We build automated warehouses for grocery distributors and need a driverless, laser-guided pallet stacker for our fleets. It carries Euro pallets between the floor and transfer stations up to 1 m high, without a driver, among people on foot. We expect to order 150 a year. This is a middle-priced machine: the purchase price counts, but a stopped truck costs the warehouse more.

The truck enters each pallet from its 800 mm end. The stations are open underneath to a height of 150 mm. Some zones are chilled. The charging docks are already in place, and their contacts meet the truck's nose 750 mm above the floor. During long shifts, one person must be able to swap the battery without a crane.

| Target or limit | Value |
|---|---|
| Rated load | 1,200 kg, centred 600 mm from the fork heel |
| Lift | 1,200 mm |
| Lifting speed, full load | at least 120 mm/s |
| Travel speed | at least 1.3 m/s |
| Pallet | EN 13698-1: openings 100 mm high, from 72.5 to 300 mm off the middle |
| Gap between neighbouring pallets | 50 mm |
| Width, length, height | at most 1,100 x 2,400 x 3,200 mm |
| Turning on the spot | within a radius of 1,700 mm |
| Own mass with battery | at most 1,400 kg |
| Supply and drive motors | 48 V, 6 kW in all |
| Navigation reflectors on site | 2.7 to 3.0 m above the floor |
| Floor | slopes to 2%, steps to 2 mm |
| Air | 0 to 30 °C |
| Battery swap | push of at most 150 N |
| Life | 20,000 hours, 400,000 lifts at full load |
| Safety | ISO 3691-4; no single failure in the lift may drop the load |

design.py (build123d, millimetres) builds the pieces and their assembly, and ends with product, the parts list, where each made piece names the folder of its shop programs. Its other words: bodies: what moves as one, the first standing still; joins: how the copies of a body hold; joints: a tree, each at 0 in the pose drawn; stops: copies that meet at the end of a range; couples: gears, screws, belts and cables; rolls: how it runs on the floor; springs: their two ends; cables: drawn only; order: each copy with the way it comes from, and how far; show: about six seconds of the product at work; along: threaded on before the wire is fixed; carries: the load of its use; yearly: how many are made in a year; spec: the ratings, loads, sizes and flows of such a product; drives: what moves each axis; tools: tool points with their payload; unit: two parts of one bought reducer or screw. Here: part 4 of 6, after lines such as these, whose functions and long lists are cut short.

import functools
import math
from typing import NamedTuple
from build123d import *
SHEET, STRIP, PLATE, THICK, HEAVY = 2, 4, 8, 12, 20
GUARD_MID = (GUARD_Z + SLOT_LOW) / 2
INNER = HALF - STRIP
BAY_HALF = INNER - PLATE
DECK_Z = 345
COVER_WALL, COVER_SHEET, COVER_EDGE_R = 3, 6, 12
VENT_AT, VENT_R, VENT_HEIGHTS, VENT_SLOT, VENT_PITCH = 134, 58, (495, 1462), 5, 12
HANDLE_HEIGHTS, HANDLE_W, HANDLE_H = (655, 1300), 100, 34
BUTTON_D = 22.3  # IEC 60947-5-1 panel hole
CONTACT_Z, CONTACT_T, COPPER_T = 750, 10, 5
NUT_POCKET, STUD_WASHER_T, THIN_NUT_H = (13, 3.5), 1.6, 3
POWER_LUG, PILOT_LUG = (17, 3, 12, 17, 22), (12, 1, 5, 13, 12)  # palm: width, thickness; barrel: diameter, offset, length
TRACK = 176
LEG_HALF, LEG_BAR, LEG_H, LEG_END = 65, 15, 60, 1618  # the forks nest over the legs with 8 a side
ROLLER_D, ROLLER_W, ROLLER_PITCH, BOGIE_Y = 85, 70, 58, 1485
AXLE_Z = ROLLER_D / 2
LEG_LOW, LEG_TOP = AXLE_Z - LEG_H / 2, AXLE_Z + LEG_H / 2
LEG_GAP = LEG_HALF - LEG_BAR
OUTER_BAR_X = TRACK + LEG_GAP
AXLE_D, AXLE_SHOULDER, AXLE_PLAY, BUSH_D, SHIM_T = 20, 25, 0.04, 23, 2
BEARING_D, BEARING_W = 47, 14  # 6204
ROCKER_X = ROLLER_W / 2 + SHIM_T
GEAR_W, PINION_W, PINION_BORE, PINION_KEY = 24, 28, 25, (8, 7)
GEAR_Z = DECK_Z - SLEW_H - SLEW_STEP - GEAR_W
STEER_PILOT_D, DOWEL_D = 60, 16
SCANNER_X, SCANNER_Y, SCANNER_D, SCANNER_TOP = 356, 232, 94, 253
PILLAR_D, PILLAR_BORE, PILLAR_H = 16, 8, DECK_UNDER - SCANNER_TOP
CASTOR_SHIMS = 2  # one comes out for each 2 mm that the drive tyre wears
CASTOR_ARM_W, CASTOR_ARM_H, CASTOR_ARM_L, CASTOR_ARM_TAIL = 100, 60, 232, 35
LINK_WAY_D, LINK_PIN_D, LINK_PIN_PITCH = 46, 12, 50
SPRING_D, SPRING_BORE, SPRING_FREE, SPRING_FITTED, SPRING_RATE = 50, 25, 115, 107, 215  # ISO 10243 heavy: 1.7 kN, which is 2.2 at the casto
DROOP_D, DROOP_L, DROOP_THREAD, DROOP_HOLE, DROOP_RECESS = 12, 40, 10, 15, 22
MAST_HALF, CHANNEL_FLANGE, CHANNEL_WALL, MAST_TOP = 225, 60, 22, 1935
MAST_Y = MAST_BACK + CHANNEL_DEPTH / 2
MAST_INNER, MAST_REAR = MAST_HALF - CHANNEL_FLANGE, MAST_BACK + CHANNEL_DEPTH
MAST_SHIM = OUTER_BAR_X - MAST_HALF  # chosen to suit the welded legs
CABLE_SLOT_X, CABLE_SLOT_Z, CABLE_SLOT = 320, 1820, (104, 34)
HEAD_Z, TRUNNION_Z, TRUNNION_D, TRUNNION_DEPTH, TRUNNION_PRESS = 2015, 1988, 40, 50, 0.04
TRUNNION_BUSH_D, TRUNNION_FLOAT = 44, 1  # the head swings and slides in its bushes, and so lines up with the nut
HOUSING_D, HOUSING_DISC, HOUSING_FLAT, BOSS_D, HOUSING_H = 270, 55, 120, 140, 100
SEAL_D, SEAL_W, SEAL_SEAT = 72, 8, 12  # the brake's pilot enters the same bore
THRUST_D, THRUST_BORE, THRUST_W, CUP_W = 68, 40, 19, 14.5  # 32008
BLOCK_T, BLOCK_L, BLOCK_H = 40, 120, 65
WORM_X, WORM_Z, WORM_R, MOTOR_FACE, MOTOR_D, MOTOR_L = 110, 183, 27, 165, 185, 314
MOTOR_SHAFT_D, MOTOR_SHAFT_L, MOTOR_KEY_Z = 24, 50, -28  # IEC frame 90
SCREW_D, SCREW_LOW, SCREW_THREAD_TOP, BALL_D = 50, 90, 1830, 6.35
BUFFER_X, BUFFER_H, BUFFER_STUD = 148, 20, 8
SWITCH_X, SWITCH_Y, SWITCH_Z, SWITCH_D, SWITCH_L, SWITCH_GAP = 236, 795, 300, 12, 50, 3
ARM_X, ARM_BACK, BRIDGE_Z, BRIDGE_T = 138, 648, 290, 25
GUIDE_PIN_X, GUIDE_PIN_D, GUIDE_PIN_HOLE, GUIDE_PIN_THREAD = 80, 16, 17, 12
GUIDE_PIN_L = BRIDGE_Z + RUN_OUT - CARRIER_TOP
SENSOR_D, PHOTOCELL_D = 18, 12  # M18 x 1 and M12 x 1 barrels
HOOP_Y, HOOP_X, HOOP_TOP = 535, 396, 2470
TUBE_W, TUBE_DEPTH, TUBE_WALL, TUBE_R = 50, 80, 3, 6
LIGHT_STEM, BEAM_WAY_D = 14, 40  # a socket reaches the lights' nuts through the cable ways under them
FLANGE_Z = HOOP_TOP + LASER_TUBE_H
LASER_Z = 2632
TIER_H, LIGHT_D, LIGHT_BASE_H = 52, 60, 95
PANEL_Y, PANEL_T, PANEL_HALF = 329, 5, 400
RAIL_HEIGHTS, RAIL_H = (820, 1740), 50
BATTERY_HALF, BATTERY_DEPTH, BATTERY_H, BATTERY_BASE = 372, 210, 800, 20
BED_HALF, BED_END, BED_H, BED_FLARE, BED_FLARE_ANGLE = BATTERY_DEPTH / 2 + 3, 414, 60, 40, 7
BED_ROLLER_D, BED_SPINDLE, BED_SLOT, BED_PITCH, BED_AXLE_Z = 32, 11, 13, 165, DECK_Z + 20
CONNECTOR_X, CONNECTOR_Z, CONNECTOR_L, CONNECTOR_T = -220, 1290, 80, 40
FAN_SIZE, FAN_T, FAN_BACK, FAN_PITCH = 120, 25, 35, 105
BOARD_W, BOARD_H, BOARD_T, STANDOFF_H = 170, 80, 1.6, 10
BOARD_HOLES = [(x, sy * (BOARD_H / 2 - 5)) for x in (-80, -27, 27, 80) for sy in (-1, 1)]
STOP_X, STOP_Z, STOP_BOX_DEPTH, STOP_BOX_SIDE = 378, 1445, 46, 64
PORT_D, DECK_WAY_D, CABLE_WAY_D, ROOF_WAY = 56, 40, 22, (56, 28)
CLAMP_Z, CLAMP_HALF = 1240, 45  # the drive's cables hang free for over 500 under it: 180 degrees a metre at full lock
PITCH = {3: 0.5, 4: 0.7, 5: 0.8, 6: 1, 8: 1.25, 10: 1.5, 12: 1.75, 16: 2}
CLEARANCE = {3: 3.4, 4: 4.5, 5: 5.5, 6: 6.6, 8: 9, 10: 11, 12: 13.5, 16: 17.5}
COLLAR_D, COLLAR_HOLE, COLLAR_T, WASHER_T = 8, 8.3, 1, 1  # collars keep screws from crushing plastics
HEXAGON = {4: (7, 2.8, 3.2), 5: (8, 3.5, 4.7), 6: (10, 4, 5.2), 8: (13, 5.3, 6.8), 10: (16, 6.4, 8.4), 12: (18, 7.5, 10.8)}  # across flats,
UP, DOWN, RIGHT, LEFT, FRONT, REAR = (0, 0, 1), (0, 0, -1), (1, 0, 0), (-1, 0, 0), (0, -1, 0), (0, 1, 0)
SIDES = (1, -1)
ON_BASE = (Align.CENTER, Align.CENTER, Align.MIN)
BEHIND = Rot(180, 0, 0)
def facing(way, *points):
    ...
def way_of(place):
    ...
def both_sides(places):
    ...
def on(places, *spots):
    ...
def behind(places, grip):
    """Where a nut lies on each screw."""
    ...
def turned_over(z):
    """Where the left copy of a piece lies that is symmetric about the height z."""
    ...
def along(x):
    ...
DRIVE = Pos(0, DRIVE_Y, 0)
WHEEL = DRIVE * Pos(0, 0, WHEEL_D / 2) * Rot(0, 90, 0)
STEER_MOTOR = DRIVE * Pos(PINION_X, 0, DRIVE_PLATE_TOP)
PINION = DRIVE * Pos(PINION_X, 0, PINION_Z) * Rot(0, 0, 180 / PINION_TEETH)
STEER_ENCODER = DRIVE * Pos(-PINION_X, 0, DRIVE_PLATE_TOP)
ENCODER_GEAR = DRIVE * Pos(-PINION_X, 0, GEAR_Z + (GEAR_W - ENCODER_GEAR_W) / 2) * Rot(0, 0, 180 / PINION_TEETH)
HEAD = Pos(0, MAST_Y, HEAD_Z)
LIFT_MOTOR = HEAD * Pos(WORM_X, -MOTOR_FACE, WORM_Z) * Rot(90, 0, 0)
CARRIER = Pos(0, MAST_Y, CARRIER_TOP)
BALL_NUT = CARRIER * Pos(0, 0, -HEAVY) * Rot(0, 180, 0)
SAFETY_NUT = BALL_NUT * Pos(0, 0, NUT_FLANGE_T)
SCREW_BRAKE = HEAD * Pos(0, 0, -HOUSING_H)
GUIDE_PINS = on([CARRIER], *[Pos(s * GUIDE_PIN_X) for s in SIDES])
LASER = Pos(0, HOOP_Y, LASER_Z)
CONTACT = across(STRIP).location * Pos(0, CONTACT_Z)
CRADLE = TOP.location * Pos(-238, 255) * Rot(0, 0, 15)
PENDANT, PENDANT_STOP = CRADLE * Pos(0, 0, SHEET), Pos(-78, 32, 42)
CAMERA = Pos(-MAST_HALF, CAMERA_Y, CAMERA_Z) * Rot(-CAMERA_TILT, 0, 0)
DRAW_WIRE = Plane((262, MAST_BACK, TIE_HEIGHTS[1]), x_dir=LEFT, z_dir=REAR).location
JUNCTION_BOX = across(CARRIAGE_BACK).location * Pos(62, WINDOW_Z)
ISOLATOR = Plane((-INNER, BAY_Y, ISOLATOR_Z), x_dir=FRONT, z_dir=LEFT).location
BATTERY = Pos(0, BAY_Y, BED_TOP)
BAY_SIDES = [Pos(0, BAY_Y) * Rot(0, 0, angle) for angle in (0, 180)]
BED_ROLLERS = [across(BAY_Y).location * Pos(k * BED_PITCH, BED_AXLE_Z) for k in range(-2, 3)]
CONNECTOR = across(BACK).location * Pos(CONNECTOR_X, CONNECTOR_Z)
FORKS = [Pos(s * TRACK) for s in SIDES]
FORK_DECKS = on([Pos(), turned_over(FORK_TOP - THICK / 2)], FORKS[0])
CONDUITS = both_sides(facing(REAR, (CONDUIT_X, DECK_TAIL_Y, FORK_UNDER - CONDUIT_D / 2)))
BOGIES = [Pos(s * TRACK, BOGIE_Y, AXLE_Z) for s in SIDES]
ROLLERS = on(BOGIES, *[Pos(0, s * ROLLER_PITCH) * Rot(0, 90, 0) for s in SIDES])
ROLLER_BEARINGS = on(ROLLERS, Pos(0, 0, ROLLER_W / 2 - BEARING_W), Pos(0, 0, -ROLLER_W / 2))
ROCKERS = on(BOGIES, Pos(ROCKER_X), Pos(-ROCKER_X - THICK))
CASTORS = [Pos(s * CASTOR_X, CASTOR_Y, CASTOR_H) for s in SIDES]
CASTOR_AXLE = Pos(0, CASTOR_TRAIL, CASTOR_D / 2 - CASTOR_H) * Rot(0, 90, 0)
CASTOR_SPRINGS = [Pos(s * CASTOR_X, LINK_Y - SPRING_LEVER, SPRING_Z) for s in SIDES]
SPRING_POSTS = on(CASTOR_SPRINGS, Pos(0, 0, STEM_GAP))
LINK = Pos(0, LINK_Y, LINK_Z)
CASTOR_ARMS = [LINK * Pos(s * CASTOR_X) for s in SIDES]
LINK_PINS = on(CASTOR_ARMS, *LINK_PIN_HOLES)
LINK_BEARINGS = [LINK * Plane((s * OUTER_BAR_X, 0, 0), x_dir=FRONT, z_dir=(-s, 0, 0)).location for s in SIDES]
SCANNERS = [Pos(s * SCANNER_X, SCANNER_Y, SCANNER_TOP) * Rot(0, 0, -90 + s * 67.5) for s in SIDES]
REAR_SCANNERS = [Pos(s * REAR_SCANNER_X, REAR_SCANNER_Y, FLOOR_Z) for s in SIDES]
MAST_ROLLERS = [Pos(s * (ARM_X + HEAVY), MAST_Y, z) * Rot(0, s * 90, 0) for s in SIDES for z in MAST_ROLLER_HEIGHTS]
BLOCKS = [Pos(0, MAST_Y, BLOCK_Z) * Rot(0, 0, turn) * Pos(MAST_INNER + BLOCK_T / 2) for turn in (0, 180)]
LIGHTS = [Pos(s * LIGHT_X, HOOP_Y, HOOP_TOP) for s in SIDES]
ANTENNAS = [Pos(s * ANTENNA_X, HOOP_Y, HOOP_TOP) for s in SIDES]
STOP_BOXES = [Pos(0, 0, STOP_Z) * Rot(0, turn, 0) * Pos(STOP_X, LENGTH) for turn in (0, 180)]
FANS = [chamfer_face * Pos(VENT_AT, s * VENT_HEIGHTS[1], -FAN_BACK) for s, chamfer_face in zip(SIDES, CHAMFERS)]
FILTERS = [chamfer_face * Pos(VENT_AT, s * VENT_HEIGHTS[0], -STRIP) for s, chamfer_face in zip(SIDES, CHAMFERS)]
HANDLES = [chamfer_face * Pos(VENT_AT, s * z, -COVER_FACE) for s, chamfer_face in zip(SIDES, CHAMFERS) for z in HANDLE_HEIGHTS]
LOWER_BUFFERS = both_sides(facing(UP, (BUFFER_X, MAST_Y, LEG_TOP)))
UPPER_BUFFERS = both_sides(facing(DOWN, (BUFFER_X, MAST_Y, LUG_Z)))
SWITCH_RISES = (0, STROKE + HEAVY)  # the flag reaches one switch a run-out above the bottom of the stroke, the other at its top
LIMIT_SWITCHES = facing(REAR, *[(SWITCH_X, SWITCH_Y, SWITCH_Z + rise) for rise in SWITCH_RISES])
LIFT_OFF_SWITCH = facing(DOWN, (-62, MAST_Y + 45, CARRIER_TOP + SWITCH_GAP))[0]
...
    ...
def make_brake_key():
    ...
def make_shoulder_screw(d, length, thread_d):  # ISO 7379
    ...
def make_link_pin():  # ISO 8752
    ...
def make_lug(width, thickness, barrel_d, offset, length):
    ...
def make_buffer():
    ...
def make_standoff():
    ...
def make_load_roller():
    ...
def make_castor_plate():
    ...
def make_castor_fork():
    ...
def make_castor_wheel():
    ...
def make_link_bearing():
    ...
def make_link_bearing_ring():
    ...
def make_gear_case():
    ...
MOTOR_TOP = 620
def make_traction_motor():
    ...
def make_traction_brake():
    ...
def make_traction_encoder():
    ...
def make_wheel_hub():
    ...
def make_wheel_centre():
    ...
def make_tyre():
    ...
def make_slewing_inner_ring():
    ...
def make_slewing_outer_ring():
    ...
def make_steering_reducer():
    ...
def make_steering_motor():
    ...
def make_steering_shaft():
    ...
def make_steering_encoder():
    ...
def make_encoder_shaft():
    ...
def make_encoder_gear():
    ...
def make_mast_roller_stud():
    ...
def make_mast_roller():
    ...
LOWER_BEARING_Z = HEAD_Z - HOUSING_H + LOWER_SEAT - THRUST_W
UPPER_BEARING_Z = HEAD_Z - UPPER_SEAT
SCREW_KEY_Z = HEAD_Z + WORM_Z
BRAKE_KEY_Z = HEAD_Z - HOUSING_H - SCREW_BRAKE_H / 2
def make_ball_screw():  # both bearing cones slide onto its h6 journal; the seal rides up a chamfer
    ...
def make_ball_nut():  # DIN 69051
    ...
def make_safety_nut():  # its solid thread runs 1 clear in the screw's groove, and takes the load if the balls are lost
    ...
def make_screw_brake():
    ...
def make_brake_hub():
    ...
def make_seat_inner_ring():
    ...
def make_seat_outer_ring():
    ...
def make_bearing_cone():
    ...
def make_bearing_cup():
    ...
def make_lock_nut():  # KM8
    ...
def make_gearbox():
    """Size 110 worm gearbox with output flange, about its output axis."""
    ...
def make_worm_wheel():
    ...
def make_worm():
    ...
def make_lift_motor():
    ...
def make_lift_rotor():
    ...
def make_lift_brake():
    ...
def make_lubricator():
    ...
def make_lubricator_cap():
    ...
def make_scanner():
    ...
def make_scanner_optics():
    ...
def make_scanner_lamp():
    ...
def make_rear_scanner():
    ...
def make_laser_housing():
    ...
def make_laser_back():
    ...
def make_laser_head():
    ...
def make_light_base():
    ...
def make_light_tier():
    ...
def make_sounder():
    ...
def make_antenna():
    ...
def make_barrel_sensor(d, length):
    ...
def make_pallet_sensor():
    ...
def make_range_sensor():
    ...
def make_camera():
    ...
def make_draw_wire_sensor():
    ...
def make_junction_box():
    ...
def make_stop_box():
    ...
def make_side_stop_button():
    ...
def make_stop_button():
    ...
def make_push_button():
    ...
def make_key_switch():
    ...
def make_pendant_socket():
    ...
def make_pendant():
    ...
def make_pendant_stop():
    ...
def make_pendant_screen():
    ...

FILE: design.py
def make_handle():
    with BuildPart() as part:
        x, y = HANDLE_W / 2 - 0.3, HANDLE_H / 2 - 0.3
        block((-x - 11, x + 11), (-y - 9, y + 9), (0, 2.5), 4)
        block((-x, x), (-y, y), (-26, 0), 4)
        for s in SIDES:  # barbs behind the cover's wall
            extrude(along(-15) * profile((s * y, -COVER_WALL - 0.1), (s * (y + 0.9), -COVER_WALL - 0.1), (s * y, -COVER_WALL - 6)), 30, dir=RIGHT)
        block((2 - x, x - 2), (2 - y, y - 2), (-24, 2.5), 3, Mode.SUBTRACT)
    return part.part


def make_isolator():
    with BuildPart() as part:
        block((-66, 66), (-36, 36), (0, 6), 8)
        block((-40, 40), (-25, 25), (-45, 0), 6)
        rod(Pos(), 50, 6, 12)
        block((-30, 30), (-7, 7), (12, 26), 5)
        drill(ISOLATOR_HOLES, CLEARANCE[ISOLATOR_SCREWS.d], 6)
    return part.part


# ---- Bought electrics
def make_battery_tray():
    with BuildPart() as part:
        x, y = BATTERY_HALF, BATTERY_DEPTH / 2
        block((-x, x), (-y, y), (0, BATTERY_H), 6)
        block((4 - x, x - 4), (4 - y, y - 4), (BATTERY_BASE, BATTERY_H), mode=Mode.SUBTRACT)
        block((4 - x, x - 4), (-y, y), (BATTERY_H - 60, BATTERY_H), mode=Mode.SUBTRACT)
        through(facing(RIGHT, *[(0, s * 55, BATTERY_H - 28) for s in SIDES]), 25, x)  # lifting eyes
        drill(TRAY_HOLES, BATTERY_SCREWS.d, BATTERY_SCREWS.length + 4)
    return part.part


def make_bed_spindle():
    with BuildPart() as part:
        hexagon(BED_SPINDLE, -BED_HALF - STRIP, BED_HALF + STRIP)
        for s in SIDES:
            rod(Pos(0, 0, s * (BED_HALF - 2)), 20, -1.5, 1.5)
            rod(Pos(0, 0, s * (BED_HALF - 9)), 15, -6.5, 6.5)
    return part.part


def make_bed_roller():
    with BuildPart() as part:
        r, bore, end = BED_ROLLER_D / 2, 7.54, BED_HALF - 3.6
        turn((bore, end), (r, end, 1), (r, -end, 1), (bore, -end), (bore, 12 - end), (r - 3, 12 - end), (r - 3, end - 12), (bore, end - 12))
    return part.part


def connector_nose(mode):
    """The plug's nose, with the rib that keys it."""
    block((-34, 34), (0, 30), (8, CONNECTOR_T - 10), 2, mode)
    block((8, 16), (0, 28), (8, CONNECTOR_T - 5), mode=mode)


def make_battery_socket():
    with BuildPart() as part:
        block((-62, 62), (CONNECTOR_L / 2 - 15, CONNECTOR_L / 2 + 15), (0, STRIP), 4)
        block((-42, 42), (0, CONNECTOR_L), (0, CONNECTOR_T), 4)
        connector_nose(Mode.SUBTRACT)
        drill(CONNECTOR_HOLES, CLEARANCE[CONNECTOR_SCREWS.d], STRIP)
    return part.part


def make_battery_plug():
    with BuildPart() as part:
        block((-42, 42), (-CONNECTOR_L, 0), (2, CONNECTOR_T), 4)
        connector_nose(Mode.ADD)
        block((-42, 42), (-50, -35), (CONNECTOR_T, CONNECTOR_T + 40), 4)  # its handle
        block((-34, 34), (-50, -35), (CONNECTOR_T, CONNECTOR_T + 28), mode=Mode.SUBTRACT)
    return part.part


CELL_PITCH, CELL_TOP = 61, BATTERY_H - 70


def make_battery_cells():
    with BuildPart() as part:
        x, y = BATTERY_HALF - 4, BATTERY_DEPTH / 2 - 4
        block((-x, x), (-y, y), (BATTERY_BASE, CELL_TOP - 10))
        with Locations((0, 0, CELL_TOP - 10)):
            with GridLocations(CELL_PITCH, y, 12, 2):
                Box(CELL_PITCH - 3, y - 3, 10, align=ON_BASE)
        with Locations((0, 0, CELL_TOP)):
            with GridLocations(2 * CELL_PITCH, y, 6, 2):  # links between the 24 cells
                Box(CELL_PITCH + 20, 22, 14, align=ON_BASE)
    return part.part


def make_unit(name):
    unit = UNITS[name]
    with BuildPart() as part:
        x, y = unit.width / 2, unit.height / 2
        block((-x, x), (-y, y), (0, UNIT_FOOT), 3)
        block((14 - x, x - 14), (-y, y), (UNIT_FOOT, unit.depth), 4)
        if unit.height > 120:  # cooling fins
            with Locations(*[(0, s * (y - 22), unit.depth) for s in SIDES]):
                with GridLocations(16, 0, unit.width // 20, 1):
                    Box(8, 44, 24, mode=Mode.SUBTRACT)
        for stud in unit_terminals(name):
            rod(stud, 11, 0, 10)
        drill(unit_holes(name), CLEARANCE[UNIT_SCREWS.d], UNIT_FOOT)
    return part.part


def make_fan():
    with BuildPart() as part:
        half = FAN_SIZE / 2
        block((-half, half), (-half, half), (0, FAN_T), 6)
        rod(Pos(), FAN_SIZE - 6, 0, FAN_T, Mode.SUBTRACT)
        rod(Pos(), 44, 0, FAN_T - 2)
        for turn_by in (0, 90):
            with Locations(Rot(0, 0, turn_by)):
                Box(FAN_SIZE - 2, 5, 3, align=ON_BASE)
        with Locations(*[Rot(0, 0, 360 * k / 7) * Pos(35, 0, 14) * Rot(35, 0, 0) for k in range(7)]):
            Box(36, 24, 1.5)
        drill(FAN_HOLES, CLEARANCE[FAN_SCREWS.d], FAN_T)
    return part.part


def copies_of(piece, places):
    return [place * piece for place in places]


def fitted(screws):
    return copies_of(make_screw(screws.standard, screws.d, screws.length), screws.places)


def both_hands(offset):
    """A plate's own place, and that of its copy on the left."""
    return [Pos(), Pos(-offset)]


LEVEL_NUTS = [Pos(0, HOOP_Y, z) * spot for z in (FLANGE_Z - HEXAGON[8][2], FLANGE_Z + PLATE, LASER_Z - PLATE - HEXAGON[8][2], LASER_Z) for spot in LEVEL_HOLES]
THRUST_BEARINGS = [Pos(0, MAST_Y, LOWER_BEARING_Z + THRUST_W) * BEHIND, Pos(0, MAST_Y, UPPER_BEARING_Z)]

if __name__ == "__main__":
    assembly = Compound(children=[
        Pos() * make_floor_plate(),  # Floor plate-1
        Pos() * make_bulkhead(),  # Bulkhead-1
        *copies_of(make_web(), both_hands(2 * OUTER_BAR_X + HEAVY)),  # Web
        Pos() * make_deck(),  # Deck-1
        *copies_of(make_battery_rail(), BAY_SIDES),  # Battery rail
        Pos() * make_right_side_frame(),  # Right side frame-1
        Pos() * make_left_side_frame(),  # Left side frame-1
        Pos() * make_top_plate(),  # Top plate-1
        *copies_of(make_panel_rail(), [Pos(0, 0, z - RAIL_HEIGHTS[0]) for z in RAIL_HEIGHTS]),  # Panel rail
        *copies_of(make_outer_leg_bar(), both_hands(2 * OUTER_BAR_X + LEG_BAR)),  # Outer leg bar
        *copies_of(make_inner_leg_bar(), both_hands(2 * (TRACK - LEG_GAP) - LEG_BAR)),  # Inner leg bar
        *copies_of(make_leg_plate(), on([Pos(), Pos(0, 0, THICK - LEG_H)], Pos(), turned_over(LEG_TOP - THICK / 2))),  # Leg plate
        *copies_of(make_leg_end(), on(FORKS, Pos(0, LEG_END, AXLE_Z))),  # Leg end
        *copies_of(make_lifting_eye(), both_hands(2 * BAY_HALF - THICK)),  # Lifting eye
        Pos() * make_right_skirt(),  # Right skirt-1
        Pos() * make_left_skirt(),  # Left skirt-1
        *copies_of(make_guard(), [Pos(), turned_over(GUARD_MID)]),  # Guard
        Pos() * make_nose_post(),  # Nose post-1
        *fitted(POST_SCREWS),  # Post screw
        *copies_of(make_clinch_nut(), CLINCH_NUTS),  # Clinch nut
        *copies_of(make_rocker(), ROCKERS),  # Rocker
        *copies_of(make_sleeve(AXLE_D, BUSH_D, THICK), on(ROCKERS, Rot(0, 90, 0))),  # Rocker bush
        *copies_of(make_bogie_pin(), [bogie * Rot(0, s * 90, 0) for s, bogie in zip(SIDES, BOGIES)]),  # Bogie pin
        *copies_of(make_roller_axle(), ROLLERS),  # Roller axle
        *copies_of(make_load_roller(), ROLLERS),  # Load roller
        *copies_of(make_sleeve(AXLE_D, 28.6, BEARING_W), ROLLER_BEARINGS),  # Roller bearing inner
        *copies_of(make_sleeve(29.2, BEARING_D, BEARING_W), ROLLER_BEARINGS),  # Roller bearing outer
        *copies_of(make_sleeve(AXLE_D + 0.1, 28, SHIM_T), on(ROLLERS, Pos(0, 0, ROLLER_W / 2), Pos(0, 0, -ROCKER_X))),  # Support washer
        *fitted(AXLE_GRUBS),  # Axle set screw
        *fitted(PIN_GRUBS),  # Pin set screw
        LINK * make_link_bar(),  # Link bar-1
        *copies_of(make_link_bearing(), LINK_BEARINGS),  # Link bearing
        *copies_of(make_link_bearing_ring(), LINK_BEARINGS),  # Link bearing ring
        *fitted(LINK_BEARING_SCREWS),  # Link bearing screw
        *fitted(LINK_GRUBS),  # Link set screw
        *copies_of(make_castor_arm(), CASTOR_ARMS),  # Castor arm
        *copies_of(make_link_pin(), LINK_PINS),  # Link pin
        *copies_of(make_sleeve(SPRING_BORE, SPRING_D, SPRING_FITTED), CASTOR_SPRINGS),  # Castor spring
        *copies_of(make_spring_post(), SPRING_POSTS),  # Spring post
        *fitted(SPRING_POST_SCREWS),  # Spring post screw
        *copies_of(make_shoulder_screw(DROOP_D, DROOP_L, DROOP_THREAD), on(SPRING_POSTS, BEHIND)),  # Droop stop
        *copies_of(make_castor_plate(), CASTORS),  # Castor plate
        *copies_of(make_castor_fork(), CASTORS),  # Castor fork
        *copies_of(make_castor_wheel(), on(CASTORS, CASTOR_AXLE)),  # Castor wheel
        *copies_of(make_castor_shim(), on(CASTORS, *[Pos(0, 0, k * SHEET) for k in range(CASTOR_SHIMS)])),  # Castor shim
        *fitted(CASTOR_SCREWS),  # Castor screw
        Pos() * make_drive_plate(),  # Drive plate-1
        *copies_of(make_dowel(), DOWELS),  # Dowel
        *fitted(DRIVE_SCREWS),  # Drive screw
        DRIVE * make_slewing_outer_ring(),  # Slewing outer ring-1
        DRIVE * make_slewing_inner_ring(),  # Slewing inner ring-1
        *fitted(SLEW_SCREWS),  # Slew screw
        DRIVE * Pos(0, 0, GEAR_Z) * make_ring_gear_disc(),  # Ring gear disc-1
        *fitted(RING_SCREWS),  # Ring screw
        DRIVE * make_gear_case(),  # Gear case-1
        DRIVE * make_traction_motor(),  # Traction motor-1
        DRIVE * Pos(0, 0, MOTOR_TOP) * make_traction_brake(),  # Traction brake-1
        DRIVE * Pos(0, 0, MOTOR_TOP + 60) * make_traction_encoder(),  # Traction encoder-1
        WHEEL * make_wheel_hub(),  # Wheel hub-1
        WHEEL * make_wheel_centre(),  # Wheel centre-1
        WHEEL * make_tyre(),  # Tyre-1
        *fitted(WHEEL_SCREWS),  # Wheel screw
        STEER_MOTOR * make_steering_reducer(),  # Steering reducer-1
        STEER_MOTOR * Pos(0, 0, 100) * make_steering_motor(),  # Steering motor-1
        PINION * make_steering_shaft(),  # Steering shaft-1
        *fitted(STEER_SCREWS),  # Steering screw
        PINION * make_steering_pinion(),  # Steering pinion-1
        PINION * Pos(0, 0, PINION_W / 2) * make_pinion_key(),  # Pinion key-1
        PINION * make_pinion_washer(),  # Pinion washer-1
        *fitted(PINION_SCREW),  # Pinion screw
        STEER_ENCODER * make_steering_encoder(),  # Steering encoder-1
        ENCODER_GEAR * make_encoder_shaft(),  # Encoder shaft-1
        ENCODER_GEAR * make_encoder_gear(),  # Encoder gear-1
        *fitted(ENCODER_GRUB),  # Encoder set screw
        *fitted(ENCODER_SCREWS),  # Encoder screw
        Pos() * make_carriage_plate(),  # Carriage plate-1
        *copies_of(make_carriage_arm(), both_hands(2 * ARM_X + HEAVY)),  # Carriage arm
        Pos() * make_nut_bridge(),  # Nut bridge-1
        Pos() * make_switch_flag(),  # Switch flag-1
        Pos() * make_chain_anchor(),  # Chain anchor-1
        Pos() * make_wire_arm(),  # Wire arm-1
        *copies_of(make_fork_deck(), FORK_DECKS),  # Fork deck
        *copies_of(make_right_fork_cheek(), FORKS),  # Right fork cheek
        *copies_of(make_left_fork_cheek(), FORKS),  # Left fork cheek
        *copies_of(make_fork_tip(), FORKS),  # Fork tip
        *copies_of(make_fork_skid(), FORKS),  # Fork skid
        *copies_of(make_fork_conduit(), CONDUITS),  # Fork conduit
        *copies_of(make_barrel_sensor(PHOTOCELL_D, 45), PHOTOCELLS),  # Photocell

        PALLET_SENSOR * make_pallet_sensor(),  # Pallet sensor-1
        Pos() * make_sensor_plate(),  # Sensor plate-1
        *fitted(RANGE_PLATE_SCREWS),  # Sensor plate screw
        RANGE_SENSOR * make_range_sensor(),  # Range sensor-1
        *fitted(RANGE_SCREWS),  # Range sensor screw
        LIFT_OFF_SWITCH * make_barrel_sensor(SWITCH_D, SWITCH_L),  # Lift-off switch-1
        JUNCTION_BOX * make_junction_box(),  # Junction box-1
        *fitted(BOX_SCREWS),  # Box screw
        *copies_of(make_mast_roller_stud(), MAST_ROLLERS),  # Mast roller stud
        *copies_of(make_mast_roller(), MAST_ROLLERS),  # Mast roller
        *fitted(ROLLER_SCREWS),  # Roller screw
        Pos() * make_right_upright(),  # Right upright-1
        Pos() * make_left_upright(),  # Left upright-1
        Pos() * make_lower_tie(),  # Lower tie-1
        Pos() * make_middle_tie(),  # Middle tie-1
        Pos() * make_top_tie(),  # Top tie-1
        *copies_of(make_mast_cap(), [Pos(), turned_over(MAST_TOP + HEAVY / 2)]),  # Mast cap
        *fitted(CAP_SCREWS),  # Mast cap screw
        *copies_of(make_stop_lug(), both_hands(2 * BUFFER_X)),  # Stop lug
        *fitted(LUG_SCREWS),  # Stop lug screw
        *copies_of(make_switch_tab(), [Pos(0, 0, rise) for rise in SWITCH_RISES]),  # Switch tab
        *copies_of(make_mast_shim(), both_hands(2 * MAST_HALF + MAST_SHIM)),  # Mast shim
        *copies_of(make_buffer(), LOWER_BUFFERS + UPPER_BUFFERS),  # Buffer
        *fitted(FOOT_SCREWS),  # Foot screw
        *fitted(TIE_SCREWS),  # Tie screw
        Pos(0, MAST_Y) * make_ball_screw(),  # Ball screw-1
        BALL_NUT * make_ball_nut(),  # Ball nut-1
        SAFETY_NUT * make_safety_nut(),  # Safety nut-1
        *fitted(NUT_SCREWS),  # Ball nut screw
        CARRIER * make_nut_carrier(),  # Nut carrier-1
        CARRIER * make_seat_inner_ring(),  # Seat inner ring-1
        CARRIER * make_seat_outer_ring(),  # Seat outer ring-1
        *copies_of(make_shoulder_screw(GUIDE_PIN_D, GUIDE_PIN_L, GUIDE_PIN_THREAD), GUIDE_PINS),  # Guide pin
        HEAD * make_thrust_housing(),  # Thrust housing-1
        *copies_of(make_trunnion(), both_sides(facing(RIGHT, (HOUSING_FLAT, MAST_Y, TRUNNION_Z)))),  # Trunnion
        *copies_of(make_trunnion_block(), BLOCKS),  # Trunnion block
        *fitted(BLOCK_SCREWS),  # Block screw
        *copies_of(make_sleeve(TRUNNION_D, TRUNNION_BUSH_D, BLOCK_T), both_sides(facing(RIGHT, (MAST_INNER, MAST_Y, TRUNNION_Z)))),  # Trunnion bush
        *copies_of(make_bearing_cone(), THRUST_BEARINGS),  # Thrust bearing cone
        *copies_of(make_bearing_cup(), THRUST_BEARINGS),  # Thrust bearing cup
        SCREW_BRAKE * Pos(0, 0, SEAL_SEAT - SEAL_W) * make_sleeve(SCREW_D, SEAL_D, SEAL_W),  # Shaft seal-1
        SCREW_BRAKE * make_screw_brake(),  # Screw brake-1
        Pos(0, MAST_Y, BRAKE_KEY_Z) * make_brake_hub(),  # Brake hub-1
        Pos(0, MAST_Y, BRAKE_KEY_Z) * make_brake_key(),  # Brake key-1
        *fitted(BRAKE_SCREWS),  # Brake screw
        Pos(0, MAST_Y, UPPER_BEARING_Z + THRUST_W) * make_lock_nut(),  # Lock nut-1
        Pos(0, MAST_Y, SCREW_KEY_Z) * make_screw_key(),  # Screw key-1
        HEAD * make_gearbox(),  # Gearbox-1
        HEAD * Pos(0, 0, WORM_Z) * make_worm_wheel(),  # Worm wheel-1
        LIFT_MOTOR * make_worm(),  # Worm-1
        *fitted(GEARBOX_SCREWS),  # Gearbox screw
        LIFT_MOTOR * make_lift_motor(),  # Lift motor-1
        LIFT_MOTOR * make_lift_rotor(),  # Lift rotor-1
        LIFT_MOTOR * Pos(0, 0, MOTOR_L) * make_lift_brake(),  # Lift brake-1
        LIFT_MOTOR * Pos(0, 0, MOTOR_KEY_Z) * make_motor_key(),  # Motor key-1
        *fitted(MOTOR_SCREWS),  # Motor screw
        HEAD * Pos(0, 0, WORM_Z + 86) * make_lubricator(),  # Lubricator-1
        HEAD * Pos(0, 0, WORM_Z + 190) * make_lubricator_cap(),  # Lubricator cap-1
        Pos() * make_camera_bracket(),  # Camera bracket-1
        *fitted(BRACKET_SCREWS),  # Bracket screw
        CAMERA * make_camera(),  # Load camera-1
        *fitted(CAMERA_SCREWS),  # Camera screw
        *copies_of(make_barrel_sensor(SWITCH_D, SWITCH_L), LIMIT_SWITCHES),  # Limit switch
        *copies_of(make_ring_nut(12, 17), SENSOR_NUTS),  # Sensor nut
        DRAW_WIRE * make_draw_wire_sensor(),  # Height sensor-1
        *fitted(DRAW_WIRE_SCREWS),  # Sensor screw
        Pos() * make_chain_guide(),  # Chain guide-1
        *copies_of(make_guide_spacer(), GUIDE_SPACERS),  # Guide spacer
        *fitted(GUIDE_SCREWS),  # Guide screw
        *fitted(BULKHEAD_SCREWS),  # Bulkhead screw
        *copies_of(make_stop_box(), STOP_BOXES),  # Stop box
        *copies_of(make_side_stop_button(), on(STOP_BOXES, Pos(STOP_BOX_DEPTH / 2, STOP_BOX_SIDE / 2) * Rot(0, 90, 0))),  # Side stop button
        *fitted(STOP_SCREWS),  # Stop box screw
        *copies_of(make_scanner(), SCANNERS),  # Scanner
        *copies_of(make_scanner_optics(), on(SCANNERS, Pos(0, 0, -90))),  # Scanner optics
        *copies_of(make_scanner_lamp(), on(SCANNERS, Pos(SCANNER_D / 2, 0, -72) * Rot(0, 90, 0))),  # Scanner lamp
        *copies_of(make_scanner_pillar(), on(SCANNER_SCREWS.places, Pos(0, 0, -PILLAR_H - THICK))),  # Scanner pillar
        *fitted(SCANNER_SCREWS),  # Scanner screw
        *copies_of(make_rear_scanner(), REAR_SCANNERS),  # Rear scanner
        *fitted(REAR_SCANNER_SCREWS),  # Rear scanner screw
        *copies_of(make_scanner_guard(), [Pos(), turned_over(GUARD_MID)]),  # Scanner guard
        *fitted(GUARD_SCREWS),  # Guard screw
        Pos() * make_electrical_panel(),  # Electrical panel-1
        *fitted(PANEL_SCREWS),  # Panel screw
        *copies_of(make_grommet(PORT_D, PANEL_T), PORTS),  # Port grommet
        *copies_of(make_grommet(DECK_WAY_D, THICK), DECK_WAYS),  # Deck grommet
        *copies_of(make_grommet(CABLE_WAY_D, PLATE), BULKHEAD_WAYS),  # Bulkhead grommet
        *copies_of(make_grommet(CABLE_WAY_D, BRIDGE_T), BRIDGE_WAYS),  # Bridge grommet
        ARM_WAY * make_grommet(CABLE_WAY_D, HEAVY),  # Carriage grommet-1
        *copies_of(make_oval_grommet(*CABLE_SLOT, HEAVY), CABLE_SLOTS),  # Slot grommet
        *copies_of(make_oval_grommet(*ROOF_WAY, THICK), ROOF_WAYS),  # Roof grommet
        Pos(0, HOOP_Y, HOOP_TOP) * make_grommet(CABLE_WAY_D, TUBE_WALL),  # Post grommet-1
        Pos() * make_cable_bracket(),  # Cable bracket-1
        *fitted(CLAMP_SCREWS),  # Cable bracket screw
        DRIVE * Pos(0, 0, CLAMP_Z) * make_cable_clamp(),  # Cable clamp-1
        *copies_of(make_grommet(BEAM_WAY_D, TUBE_WALL), on([Pos(0, HOOP_Y)], *BEAM_WAYS)),  # Beam grommet
        *copies_of(make_unit("Inverter"), UNITS["Inverter"].places),  # Inverter
        *copies_of(make_unit("Steering drive"), UNITS["Steering drive"].places),  # Steering drive
        *copies_of(make_unit("Contactor"), UNITS["Contactor"].places),  # Contactor
        *copies_of(make_unit("Precharge fuse"), UNITS["Precharge fuse"].places),  # Precharge fuse
        *copies_of(make_unit("Precharge relay"), UNITS["Precharge relay"].places),  # Precharge relay
        *copies_of(make_unit("Precharge resistor"), UNITS["Precharge resistor"].places),  # Precharge resistor
        *copies_of(make_unit("Main fuse"), UNITS["Main fuse"].places),  # Main fuse
        *copies_of(make_unit("Converter fuse"), UNITS["Converter fuse"].places),  # Converter fuse
        *copies_of(make_unit("Supply diodes"), UNITS["Supply diodes"].places),  # Supply diodes
        *copies_of(make_unit("Battery guard"), UNITS["Battery guard"].places),  # Battery guard
        *copies_of(make_unit("Steering fuse"), UNITS["Steering fuse"].places),  # Steering fuse
        *copies_of(make_unit("Converter"), UNITS["Converter"].places),  # Converter
        *copies_of(make_unit("Fuse block"), UNITS["Fuse block"].places),  # Fuse block
        *copies_of(make_unit("Brake module"), UNITS["Brake module"].places),  # Brake module
        *copies_of(make_unit("Safety controller"), UNITS["Safety controller"].places),  # Safety controller
        *copies_of(make_unit("Vehicle computer"), UNITS["Vehicle computer"].places),  # Vehicle computer
        *copies_of(make_unit("Radio"), UNITS["Radio"].places),  # Radio
        *fitted(UNIT_SCREWS),  # Unit screw
        BOARD * make_interface_board(),  # Interface board-1
        *copies_of(make_standoff(), [BOARD * Pos(x, y) for x, y in BOARD_HOLES]),  # Standoff
        *fitted(BOARD_SCREWS),  # Board screw
        *copies_of(make_fan_bracket(), [Pos(), turned_over(VENT_HEIGHTS[1])]),  # Fan bracket
        *fitted(FAN_FOOT_SCREWS),  # Fan bracket screw
        *copies_of(make_fan(), FANS),  # Fan
        *fitted(FAN_SCREWS),  # Fan screw
        *copies_of(make_fan_nut(), behind(FAN_SCREWS.places, FAN_T + SHEET)),  # Fan nut
        *copies_of(make_bed_spindle(), BED_ROLLERS),  # Battery roller spindle
        *copies_of(make_bed_roller(), BED_ROLLERS),  # Battery roller
        BATTERY * make_battery_tray(),  # Battery tray-1
        BATTERY * make_battery_cells(),  # Battery cells-1
        *copies_of(make_battery_stop(), BAY_SIDES),  # Battery stop
        *fitted(BATTERY_STOP_SCREWS),  # Battery stop screw
        *fitted(BATTERY_SCREWS),  # Battery screw
        CONNECTOR * make_battery_socket(),  # Battery socket-1
        CONNECTOR * make_battery_plug(),  # Battery plug-1
        *fitted(CONNECTOR_SCREWS),  # Connector screw
        ISOLATOR * make_isolator(),  # Isolator-1
        *fitted(ISOLATOR_SCREWS),  # Isolator screw
        Pos() * make_roof(),  # Roof-1
        *fitted(ROOF_SCREWS),  # Roof screw
        *copies_of(make_hoop_post(), [Pos(0, HOOP_Y) * Rot(0, 0, angle) for angle in (0, 180)]),  # Hoop post
        Pos(0, HOOP_Y) * make_hoop_beam(),  # Hoop beam-1
        *copies_of(make_hoop_gusset(), [Pos(0, HOOP_Y + s * 28) * Rot(0, 0, angle) for angle in (0, 180) for s in SIDES]),  # Hoop gusset
        Pos(0, HOOP_Y, HOOP_TOP) * make_laser_post(),  # Laser post-1
        Pos(0, HOOP_Y, FLANGE_Z) * make_laser_flange(),  # Laser flange-1
        *fitted(LEVEL_STUDS),  # Level stud
        *copies_of(make_nut(8), LEVEL_NUTS),  # Level nut
        LASER * make_levelling_plate(),  # Levelling plate-1
        LASER * make_laser_housing(),  # Laser housing-1
        LASER * make_laser_back(),  # Laser back-1
        LASER * Pos(0, 7, 168) * make_laser_head(),  # Laser head-1
        *fitted(LASER_SCREWS),  # Laser screw
        *copies_of(make_light_base(), LIGHTS),  # Light base
        *copies_of(make_light_tier(), on(LIGHTS, Pos(0, 0, LIGHT_BASE_H))),  # Green light
        *copies_of(make_light_tier(), on(LIGHTS, Pos(0, 0, LIGHT_BASE_H + TIER_H))),  # Amber light
        *copies_of(make_light_tier(), on(LIGHTS, Pos(0, 0, LIGHT_BASE_H + 2 * TIER_H))),  # Red light
        *copies_of(make_sounder(), on(LIGHTS, Pos(0, 0, LIGHT_BASE_H + 3 * TIER_H))),  # Sounder
        *copies_of(make_ring_nut(20, 26), on(LIGHTS, Pos(0, 0, -TUBE_WALL))),  # Light nut
        *copies_of(make_antenna(), ANTENNAS),  # Antenna
        *copies_of(make_ring_nut(16, 22), on(ANTENNAS, Pos(0, 0, -TUBE_W))),  # Antenna nut
        CONTACT * make_contact_block(),  # Contact block-1
        *copies_of(make_long_contact_strip(), LONG_STRIPS),  # Long contact strip
        *copies_of(make_short_contact_strip(), SHORT_STRIPS),  # Short contact strip
        *fitted(STRIP_SCREWS),  # Strip screw
        *copies_of(make_sleeve(6.4, 12, STUD_WASHER_T), behind(STRIP_SCREWS.places, COPPER_T + CONTACT_T)),  # Strip washer
        *copies_of(make_nut(6, THIN_NUT_H), STRIP_NUTS),  # Strip nut
        *copies_of(make_lug(*POWER_LUG), POWER_LUGS),  # Cable lug
        *copies_of(make_lug(*PILOT_LUG), PILOT_LUGS),  # Pilot lug
        DOCK_SENSOR * make_barrel_sensor(SWITCH_D, SWITCH_L),  # Docking sensor-1
        *copies_of(make_collar(CONTACT_T), CONTACT_SCREWS.places),  # Contact collar
        *fitted(CONTACT_SCREWS),  # Contact screw
        Pos() * make_console(),  # Console-1
        *fitted(DESK_SCREWS),  # Desk screw
        *fitted(CONSOLE_SCREWS),  # Console screw
        Pos() * make_cable_hook(),  # Cable hook-1
        *fitted(HOOK_SCREWS),  # Hook screw
        *copies_of(make_nut(5), behind(HOOK_SCREWS.places, 2 * SHEET)),  # Hook nut
        STOP_BUTTON * make_sleeve(BUTTON_D, 70, 1),  # Stop legend-1
        STOP_BUTTON * Pos(0, 0, 1) * make_stop_button(),  # Stop button-1
        RESET_BUTTON * make_push_button(),  # Reset button-1
        START_BUTTON * make_push_button(),  # Start button-1
        *copies_of(make_key_switch(), KEY_SWITCHES),  # Key switch
        SOCKET * make_pendant_socket(),  # Pendant socket-1
        *copies_of(make_ring_nut(22, 27), on(DESK_FITTINGS, Pos(0, 0, -SHEET))),  # Button nut
        Pos() * make_right_cover(),  # Right cover-1
        Pos() * make_left_cover(),  # Left cover-1
        *copies_of(make_collar(COVER_WALL), COVER_SCREWS.places),  # Cover collar
        *fitted(COVER_SCREWS),  # Cover screw
        *copies_of(make_handle(), HANDLES),  # Handle
        *copies_of(make_filter_mat(), FILTERS),  # Filter mat
        *copies_of(make_filter_ring(), FILTERS),  # Filter ring
        CRADLE * make_pendant_cradle(),  # Pendant cradle-1
        *fitted(CRADLE_SCREWS),  # Cradle screw
        *copies_of(make_sleeve(5.3, 10, WASHER_T), behind(CRADLE_SCREWS.places, SHEET + COVER_WALL)),  # Cradle washer
        *copies_of(make_nut(5), behind(CRADLE_SCREWS.places, SHEET + COVER_WALL + WASHER_T)),  # Cradle nut
        PENDANT * make_pendant(),  # Pendant-1
        PENDANT * make_pendant_screen(),  # Pendant screen-1
        PENDANT * PENDANT_STOP * make_pendant_stop(),  # Pendant stop-1
        *copies_of(make_side_door(), both_hands(2 * INNER + SHEET)),  # Side door
        *copies_of(make_door_hook(), BAY_SIDES),  # Door hook
        *fitted(DOOR_SCREWS),  # Door screw
        Pos() * make_nose_hatch(),  # Nose hatch-1
        Pos() * make_guard_hatch(),  # Guard hatch-1
        *fitted(HATCH_SCREWS),  # Hatch screw
        Pos() * make_right_scanner_hatch(),  # Right scanner hatch-1
        Pos() * make_left_scanner_hatch(),  # Left scanner hatch-1
        *fitted(CORNER_SCREWS),  # Corner screw
    ])


# ---- The product
WHITE, BLACK, GREY, ZINC = "#f0f0ee paint", "#25272b paint", "#9a9ea3 paint", "zinc steel"
S355, S235, DC01 = "structural steel S355", "mild steel S235", "steel DC01"


def made(material, finish, *names):
    return {name: {"folder": name.lower().replace(" ", "_"), "material": material, "finish": finish} for name in names}


def bought(what, finish, grams, *threads, **more):
    return {"bought": what, "finish": finish, "grams": grams, **({"threads": [t for some in threads for t in some]} if threads else {}), **more}


def threads(places, d, start, end, male=False, pitch=None):
    """Threads along -z of each place, from so deep to so deep."""
    return [{"male": male, "d": d, "pitch": pitch or PITCH[d], "from": list((place * Pos(0, 0, -start)).position), "to": list((place * Pos(0, 0, -end)).position)} for place in places]


def stem(d, pitch, start, end, male=True):
    return threads([Pos()], d, start, end, male, pitch)


def each(name, *numbers):
    """Copies by their numbers; a single number counts up to it."""
    return [f"{name}-{k}" for k in (range(1, numbers[0] + 1) if len(numbers) == 1 else numbers)]


def all_of(screws):
    return each(screws.name, len(screws.places))


def put(names, way=None, travel=300):
    step = {"put": [names] if isinstance(names, str) else list(names)}
    return {**step, "from": [round(v, 4) for v in way], "travel": travel} if way else step


def drive(screws, only=None):
    """Steps that drive the screws, those of one direction together."""
    ways = {}
    for name, place in zip(all_of(screws), screws.places):
        if only is None or name in only:
            ways.setdefault(tuple(round(v, 4) for v in way_of(place)), []).append(name)
    return [put(names, way, screws.length + 5) for way, names in ways.items()]


def lead_in(names, *path):
    return {"put": list(names), "path": [list(move) for move in path]}


def group(name, *steps):
    return {"group": name, "steps": list(steps)}


def joined(how, piece, *others):
    return [[piece, other, how] for other in others]


def hinge(name, on_body, at, axis, **more):
    return {"name": name, "type": "hinge", "on": on_body, "moves": name, "at": list(at.position), "axis": list(axis), **more}


def slide(name, on_body, moves, at, low, high, **more):
    return {"name": name, "type": "slide", "on": on_body, "moves": moves, "at": list(at.position), "axis": list(UP), "range": [low, high], **more}


HANDS = list(zip((1, 2), ("Right", "Left"), (RIGHT, LEFT)))
WHEEL_DRIVE = "wheel drive: AC motor 48 V 2.5 kW 3000 rpm, 24 V spring brake 16 N m, two-channel safety encoder, helical-bevel gearbox 26:1"
STEERING_GEARMOTOR = "servo motor 48 V 400 W with absolute encoder and planetary gearbox 50:1"
HOIST_MOTOR = "AC motor 48 V 3 kW 3150 rpm, flange B5 200, shaft 24, with encoder and 24 V spring brake 32 N m"
WORM_GEARBOX = "worm gearbox size 110, 7:1, hollow shaft 35, output flange 270"
HOLDING_BRAKE = "spring-applied multi-disc brake 80 N m, 24 V 35 W, 140 x 68, bore 50 with keyway"
BALL_SCREW = "ball screw 50 x 20 with flanged nut, safety nut and wipers, end machined"
CASTOR = "swivel castor 100 x 50, polyurethane, 600 kg, 140 high, plate 100 x 85 with holes 80 x 60"
FLANGE_UNIT = "two-bolt flange bearing unit, bore 40, self-aligning and sealed, holes 143.5"
RING_ENCODER = "absolute safety encoder for slewing rings, CANopen Safety, 24 V, shaft 12 with flat"
SPHERICAL_SEAT = "angular contact spherical plain bearing GAC 75 F, 75 x 115 x 25"
BATTERY_ROLLER = "battery bed roller 32 x 210 on ball bearings, hexagon spindle 11, 250 kg"

BATTERY_CONNECTOR = "battery connector DIN 43589, 160 A, keyed for 48 V, plug with handle and socket"
HAND_PENDANT = "hand pendant with display, two-channel stop button and enabling switch, magnet back, 24 V"
MAST_ROLLER = "combined mast roller bearing 107.7 with adjustable side roller, flanged"
OIL_TANK = "oil tank 0.5 l with breather cap, for the filler port of a gearbox"
NAVIGATION_LASER = "navigation laser 360 degrees, 24 V 36 W, Ethernet"
STACK_LIGHT = "LED stack light 60, 24 V 5 W, three tiers and sounder"
SAFETY_SCANNER = "safety laser scanner 275 degrees, 24 V 7 W"
TRACTION_BATTERY = "traction battery 48 V 160 Ah, thin-plate lead, in steel tray"

PIECES = {
    **made(S355, WHITE, "Floor plate", "Bulkhead", "Web", "Deck", "Right side frame", "Left side frame", "Top plate", "Panel rail", "Outer leg bar", "Inner leg bar", "Leg plate", "Leg end", "Lifting eye"),
    **made(S235, WHITE, "Right skirt", "Left skirt", "Guard", "Battery rail", "Scanner guard", "Sensor plate", "Guide spacer"),
    **made(DC01, WHITE, "Side door", "Door hook", "Nose hatch", "Guard hatch", "Right scanner hatch", "Left scanner hatch", "Console", "Cable hook", "Chain guide"),
    **made(S355, BLACK, "Right upright", "Left upright", "Lower tie", "Middle tie", "Top tie", "Mast cap", "Stop lug", "Switch tab", "Trunnion block", "Camera bracket"),
    **made("ductile iron", BLACK, "Thrust housing"),
    **made(S355, BLACK, "Carriage plate", "Carriage arm", "Nut bridge", "Switch flag", "Chain anchor", "Wire arm", "Fork deck", "Right fork cheek", "Left fork cheek", "Fork tip", "Fork skid"),
    **made(S235, BLACK, "Fork conduit", "Nose post", "Roof", "Hoop post", "Hoop beam", "Hoop gusset", "Laser post", "Laser flange"),
    **made(DC01, BLACK, "Pendant cradle", "Fan bracket"),
    **made(S355, ZINC, "Rocker", "Drive plate", "Nut carrier", "Levelling plate", "Castor arm"),
    **made("steel C45", ZINC, "Link bar", "Spring post"),
    **made(S235, ZINC, "Pinion washer", "Cable bracket", "Battery stop"),
    **made(DC01, ZINC, "Mast shim", "Castor shim"),
    **made("alloy steel 42CrMo4", "blackened steel", "Roller axle", "Bogie pin", "Trunnion", "Ring gear disc", "Steering pinion"),
    **made("aluminium 6061-T6", "aluminium", "Scanner pillar"),
    **made("aluminium 5052-H32", "aluminium", "Electrical panel"),
    **made("ABS", "#232427 plastic", "Right cover", "Left cover", "Filter ring"),
    **made("acetal (POM)", "#8d9094 plastic", "Contact block"),
    **made("copper", "copper", "Long contact strip", "Short contact strip"),
    **made("foam", "#8a8a88 foam", "Filter mat"),
    **made("FR4", "green plastic", "Interface board"),
    **{screws.name: {"bought": f"{screws.standard} M{screws.d}x{screws.length}", "finish": "brass" if screws is STRIP_SCREWS else ZINC} for screws in SCREWS},
    "Level nut": {"bought": "ISO4032 M8", "finish": ZINC},
    **{name: {"bought": "ISO4032 M5", "finish": ZINC} for name in ("Cradle nut", "Hook nut")},
    "Cradle washer": {"bought": "ISO7089 M5", "finish": ZINC},
    "Fan nut": {"bought": "ISO10511 M4", "finish": ZINC},
    "Clinch nut": {"bought": "CLINCH M6"},
    "Strip nut": {"bought": "ISO4035 M6", "finish": "brass"},
    "Strip washer": {"bought": "ISO7089 M6", "finish": "brass"},
    "Cable lug": bought("angled tubular cable lug 35 mm2, M6", "copper", 16, material="copper"),
    "Pilot lug": bought("angled cable lug 2.5 mm2, M6", "copper", 2, material="copper"),
    "Sensor nut": bought("lock nut M12 x 1", "nickel", 5, stem(12, 1, 0, 6, male=False)),
    "Cover collar": bought("flanged spacer sleeve 6.4 x 8 x 3", ZINC, 1.8),
    "Contact collar": bought("flanged spacer sleeve 6.4 x 8 x 10", ZINC, 2.7),
    "Beam grommet": bought("snap-in cable grommet 40 for 3 mm wall", "black plastic", 3, material="PA6"),
    "Bulkhead grommet": bought("snap-in cable grommet 22 for 8 mm wall", "black plastic", 2, material="PA6"),
    "Carriage grommet": bought("snap-in cable grommet 22 for 20 mm wall", "black plastic", 3, material="PA6"),
    "Bridge grommet": bought("snap-in cable grommet 22 for 25 mm wall", "black plastic", 3, material="PA6"),
    "Post grommet": bought("snap-in cable grommet 22 for 3 mm wall", "black plastic", 1, material="PA6"),
    "Slot grommet": bought("snap-in oval cable grommet 104 x 34 for 20 mm wall", "black plastic", 13, material="PA6"),
    "Roof grommet": bought("snap-in oval cable grommet 56 x 28 for 12 mm wall", "black plastic", 5, material="PA6"),
    "Cable clamp": bought("snap-in split cable grip 56, six ways", "black plastic", 20, material="PA6"),
    "Port grommet": bought("snap-in cable grommet 56 for 5 mm wall", "black plastic", 5, material="PA6"),
    "Deck grommet": bought("snap-in cable grommet 40 for 12 mm wall", "black plastic", 5, material="PA6"),
    "Dowel": {"bought": f"ISO2338 {DOWEL_D}x30"},
    "Roller bearing inner": {"bought": "BEARING 6204"},
    "Roller bearing outer": {"bought": "BEARING 6204"},
    "Rocker bush": bought("wrapped plain bush 20 x 23 x 12", "bronze", 9, material="phosphor bronze"),
    "Trunnion bush": bought("wrapped plain bush 40 x 44 x 40, PTFE-lined", "bronze", 85, material="phosphor bronze"),
    "Guide pin": bought(f"shoulder screw ISO 7379 {GUIDE_PIN_D} x {GUIDE_PIN_L}, M12", "blackened steel", 205, stem(GUIDE_PIN_THREAD, PITCH[GUIDE_PIN_THREAD], 0, 18)),
    "Droop stop": bought(f"shoulder screw ISO 7379 {DROOP_D} x {DROOP_L}, M10", "blackened steel", 60, stem(DROOP_THREAD, PITCH[DROOP_THREAD], 0, 16)),
    "Link pin": bought(f"heavy spring pin ISO 8752 {LINK_PIN_D} x {CASTOR_ARM_H}", "blackened steel", 33),
    "Seat inner ring": bought(SPHERICAL_SEAT, "steel", 500),
    "Seat outer ring": bought(SPHERICAL_SEAT, "steel", 480),
    "Support washer": bought("support washer DIN 988 20 x 28 x 2", "steel", 5),
    "Pinion key": bought("parallel key DIN 6885 A 8 x 7 x 22", "steel", 9),
    "Screw key": bought("parallel key DIN 6885 A 10 x 8 x 90", "steel", 55),
    "Brake key": bought("parallel key DIN 6885 A 14 x 9 x 36", "steel", 33),
    "Motor key": bought("parallel key DIN 6885 A 8 x 7 x 40", "steel", 17),
    "Standoff": bought("hexagon standoff M3 x 10, male and female", "brass", 2, stem(3, 0.5, 0, 7, male=False), stem(3, 0.5, STANDOFF_H, STANDOFF_H + 6)),
    "Buffer": bought("rubber buffer 30 x 20 with M8 stud", "black rubber", 30, stem(8, 1.25, 0, 10)),
    "Load roller": bought("pallet truck roller 85 x 70, polyurethane on steel, 700 kg", "#d9b779 plastic", 1150),
    "Link bearing": bought(FLANGE_UNIT, GREY, 1400),
    "Link bearing ring": bought(FLANGE_UNIT, "steel", 400, threads(LINK_GRUB_HOLES, LINK_GRUBS.d, 1, 8)),
    "Castor spring": bought(f"die spring ISO 10243 heavy {SPRING_D} x {SPRING_BORE}, {SPRING_RATE} N/mm, free {SPRING_FREE}, fitted {SPRING_FITTED}", "#b3261e paint", 750, material="spring steel"),
    "Castor plate": bought(CASTOR, ZINC, 700),
    "Castor fork": bought(CASTOR, ZINC, 1000),
    "Castor wheel": bought(CASTOR, "#b98a55 plastic", 1100),
    "Gear case": bought(WHEEL_DRIVE, BLACK, 24000, threads(RING_HOLES, 8, DECK_Z - 1 - GEAR_Z, 74)),
    "Traction motor": bought(WHEEL_DRIVE, GREY, 23000),
    "Traction brake": bought(WHEEL_DRIVE, BLACK, 3600),
    "Traction encoder": bought(WHEEL_DRIVE, "black plastic", 200),
    "Wheel hub": bought(WHEEL_DRIVE, "steel", 3000, threads(WHEEL_HOLES, 12, 12, 36)),
    "Wheel centre": bought("drive wheel 250 x 80, polyurethane on cast iron, 1500 kg", BLACK, 5600),
    "Tyre": bought("drive wheel 250 x 80, polyurethane on cast iron, 1500 kg", "#8c5a3c plastic", 1700),
    "Slewing outer ring": bought("four-point slewing bearing 180 x 280 with centring collar, sealed", "steel", 4800, threads(SLEW_HOLES, 10, HEAVY, 46)),
    "Slewing inner ring": bought("four-point slewing bearing 180 x 280 with centring collar, sealed", "steel", 3400),
    "Steering reducer": bought(STEERING_GEARMOTOR, "steel", 3200),
    "Steering motor": bought(STEERING_GEARMOTOR, BLACK, 2300),
    "Steering shaft": bought(STEERING_GEARMOTOR, "steel", 550, threads([BEHIND], 8, 0.5, 20)),
    "Steering encoder": bought(RING_ENCODER, "aluminium", 750),
    "Encoder shaft": bought(RING_ENCODER, "steel", 100),
    "Encoder gear": bought("measuring gear module 3 x 22, bore 12, hub tapped M5", "aluminium", 115, threads(ENCODER_GRUB_HOLES, 5, 0, 9)),
    "Mast roller stud": bought(MAST_ROLLER, "steel", 1700, threads(MAST_ROLLER_HOLES, 10, HEAVY, HEAVY + 11.8)),
    "Mast roller": bought(MAST_ROLLER, "steel", 1200),
    "Ball screw": bought(BALL_SCREW, "steel", 26700, stem(40, 1.5, -UPPER_BEARING_Z - THRUST_W - 12, 2 - UPPER_BEARING_Z - THRUST_W)),
    "Ball nut": bought(BALL_SCREW, "steel", 2500),
    "Safety nut": bought(BALL_SCREW, "bronze", 1500),
    "Screw brake": bought(HOLDING_BRAKE, BLACK, 5000),
    "Brake hub": bought(HOLDING_BRAKE, "steel", 1200),
    "Thrust bearing cone": bought("taper roller bearing 32008", "steel", 170),
    "Thrust bearing cup": bought("taper roller bearing 32008", "steel", 110),
    "Shaft seal": bought("radial shaft seal 50 x 72 x 8", "black rubber", 30, material="rubber NBR"),
    "Lock nut": bought("lock nut KM8 M40 x 1.5, self-locking", "steel", 85, stem(40, 1.5, -9, 0, male=False)),
    "Gearbox": bought(WORM_GEARBOX, "#b4b7bb paint", 29000, threads([Pos(0, 0, WORM_Z + 86)], 16, 0, 12, pitch=1.5)),
    "Worm wheel": bought(WORM_GEARBOX, "bronze", 8000),
    "Worm": bought(WORM_GEARBOX, "steel", 3000),
    "Lift motor": bought(HOIST_MOTOR, "#c6c8cb paint", 17000, threads(MOTOR_HOLES, 10, 15, 33)),
    "Lift rotor": bought(HOIST_MOTOR, "steel", 11000),
    "Lift brake": bought(HOIST_MOTOR, BLACK, 5000),
    "Lubricator": bought(OIL_TANK, "#e9ecec plastic", 700, stem(16, 1.5, 0, 10)),
    "Lubricator cap": bought(OIL_TANK, "#f08a1e plastic", 20),
    "Scanner": bought(SAFETY_SCANNER, "#1d1d1f plastic", 950, threads(SCANNER_HOLES, 6, PILLAR_H + THICK, 104)),
    "Scanner optics": bought(SAFETY_SCANNER, "#101014 plastic", 200),
    "Scanner lamp": bought(SAFETY_SCANNER, "#2fe08a plastic", 2),
    "Rear scanner": bought("compact safety laser scanner 275 degrees, 24 V 4 W", "#3a3b3e plastic", 670, threads(REAR_SCANNER_HOLES, 6, THICK, 24)),
    "Laser housing": bought(NAVIGATION_LASER, "#2f9be0 paint", 1700, threads(LASER_HOLES, 6, PLATE, 20)),
    "Laser back": bought(NAVIGATION_LASER, BLACK, 400),
    "Laser head": bought(NAVIGATION_LASER, "#1c1e33 plastic", 300),
    "Light base": bought(STACK_LIGHT, "#aeb2b6 plastic", 150, stem(20, 1.5, 0, LIGHT_STEM), material="PC"),
    "Green light": bought(STACK_LIGHT, "#4fdc72 plastic", 60),
    "Amber light": bought(STACK_LIGHT, "#f6a81c plastic", 60),
    "Red light": bought(STACK_LIGHT, "#d9302c plastic", 60),
    "Sounder": bought(STACK_LIGHT, "#aeb2b6 plastic", 90),
    "Light nut": bought("lock nut M20 x 1.5", ZINC, 12, stem(20, 1.5, 0, 6, male=False)),
    "Antenna": bought("WLAN dome antenna, M16 stud", "white plastic", 90, stem(16, 1.5, 40, 62)),
    "Antenna nut": bought("lock nut M16 x 1.5", ZINC, 9, stem(16, 1.5, 0, 6, male=False)),
    "Photocell": bought("photoelectric sensor M12 x 1, 24 V", "#c8541e plastic", 25, stem(12, 1, 0, 35)),
    "Pallet sensor": bought("ultrasonic load sensor M18 x 1, 24 V", "white plastic", 80, stem(18, 1, 0, 30)),
    "Range sensor": bought("laser distance sensor 24 V", "#3b4aa0 plastic", 70, threads(RANGE_HOLES, 4, STRIP, 14)),
    "Limit switch": bought("inductive limit switch M12 x 1, range 6 mm, 24 V", "nickel", 30, stem(12, 1, 0, 40)),
    "Lift-off switch": bought("inductive safety switch M12 x 1, range 4 mm, two outputs, 24 V", "nickel", 30, stem(12, 1, 0, 48)),
    "Docking sensor": bought("inductive sensor M12 x 1, 24 V", "brass", 30, stem(12, 1, 0, 40)),
    "Load camera": bought("3D load camera 24 V 10 W", WHITE, 1100, threads(CAMERA_HOLES, 6, PLATE, 20)),
    "Height sensor": bought("absolute draw-wire sensor 1500 mm, CANopen Safety, 24 V", BLACK, 450),
    "Junction box": bought("sensor junction box IP65, 24 V", "#cfd2d8 plastic", 300),
    "Stop box": bought("emergency stop station, two NC contacts", "#f2c81c plastic", 180, threads(STOP_HOLES, 5, PLATE, 20)),
    "Side stop button": bought("emergency stop station, two NC contacts", "#d8261e plastic", 30),
    "Stop legend": bought("emergency stop legend plate 70", "#f2c81c plastic", 4),
    "Stop button": bought("emergency stop button 22, two NC contacts", "#d8261e plastic", 70, stem(22, 1.5, 0, 17)),
    "Reset button": bought("push button 22, 24 V", "#1f5fc0 plastic", 40, stem(22, 1.5, 0, 16)),
    "Start button": bought("lit push button 22, 24 V", "#a8ecd4 plastic", 40, stem(22, 1.5, 0, 16)),
    "Key switch": bought("key switch 22, two contacts, 60 V", "#2b2b2d plastic", 70, stem(22, 1.5, 0, 16)),
    "Pendant socket": bought("panel socket 22 with plug, 12 poles", "#2b2b2d plastic", 70, stem(22, 1.5, 0, 16)),
    "Button nut": bought("ring nut M22 x 1.5", "black plastic", 4, stem(22, 1.5, 0, 6, male=False)),
    "Pendant": bought(HAND_PENDANT, "#c9cbcc plastic", 850),
    "Pendant screen": bought(HAND_PENDANT, "#8fb4e0 plastic", 50),
    "Pendant stop": bought(HAND_PENDANT, "#d8261e plastic", 10),
    "Handle": bought("snap-in recessed handle 100 x 34", "#303134 plastic", 35, material="PA6"),
    "Isolator": bought("battery isolator switch 48 V 250 A", "black plastic", 450),
    "Battery tray": bought(TRACTION_BATTERY, "#4a4f57 paint", 55000, threads(TRAY_HOLES, 10, STRIP, BATTERY_SCREWS.length + 4)),
    "Battery cells": bought(TRACTION_BATTERY, "#6d6a66 plastic", 215000),
    "Battery roller": bought(BATTERY_ROLLER, ZINC, 520),
    "Battery roller spindle": bought(BATTERY_ROLLER, "steel", 200),
    "Battery socket": bought(BATTERY_CONNECTOR, "black plastic", 300),
    "Battery plug": bought(BATTERY_CONNECTOR, "black plastic", 350),
    "Inverter": bought("AC motor inverter 48 V 250 A, CANopen, safe torque off", "aluminium", 2700),
    "Steering drive": bought("servo drive 48 V 30 A, CANopen, safe torque off", BLACK, 700),
    "Contactor": bought("contactor 48 V 200 A, coil 24 V, with mirror contact", "black plastic", 650),
    "Precharge fuse": bought("time-lag fuse 2 A 80 V in holder", "#b9412c plastic", 60),
    "Precharge relay": bought("relay with force-guided contacts 60 V DC 8 A, coil 24 V", "black plastic", 90),
    "Precharge resistor": bought("wirewound resistor 10 ohm 50 W in aluminium case", "aluminium", 60),
    "Main fuse": bought("fuse 200 A 80 V in holder", "#b9412c plastic", 200),
    "Converter fuse": bought("fuse 15 A 80 V in holder", "#b9412c plastic", 60),
    "Supply diodes": bought("twin Schottky diode module 100 V 2 x 30 A, common cathode", "black plastic", 80),
    "Battery guard": bought("solid-state battery switch 48 V 30 A with key input, low-voltage cut-off at 44 V and warning output", "#2f5fa8 plastic", 300),
    "Steering fuse": bought("fuse 40 A 80 V in holder", "#b9412c plastic", 60),
    "Converter": bought("DC converter 48 V to 24 V 350 W, current limited", "aluminium", 900),
    "Fuse block": bought("electronic fuse block 24 V, four channels, set to 4 or 6 A", "#55595e plastic", 130),
    "Brake module": bought("safe brake module 24 V, PL e: three channels of 2 A, both poles switched and read back, fast switch-off by varistor", "#f2c81c plastic", 350),
    "Safety controller": bought("safety controller 24 V 10 W", "#f2c81c plastic", 700),
    "Vehicle computer": bought("vehicle computer 24 V 25 W", "#3b4a63 paint", 1600),
    "Radio": bought("WLAN client 24 V 6 W", "#55595e plastic", 400),
    "Fan": bought("fan 120 x 25, 24 V 3.6 W", "#77797c plastic", 160),
}
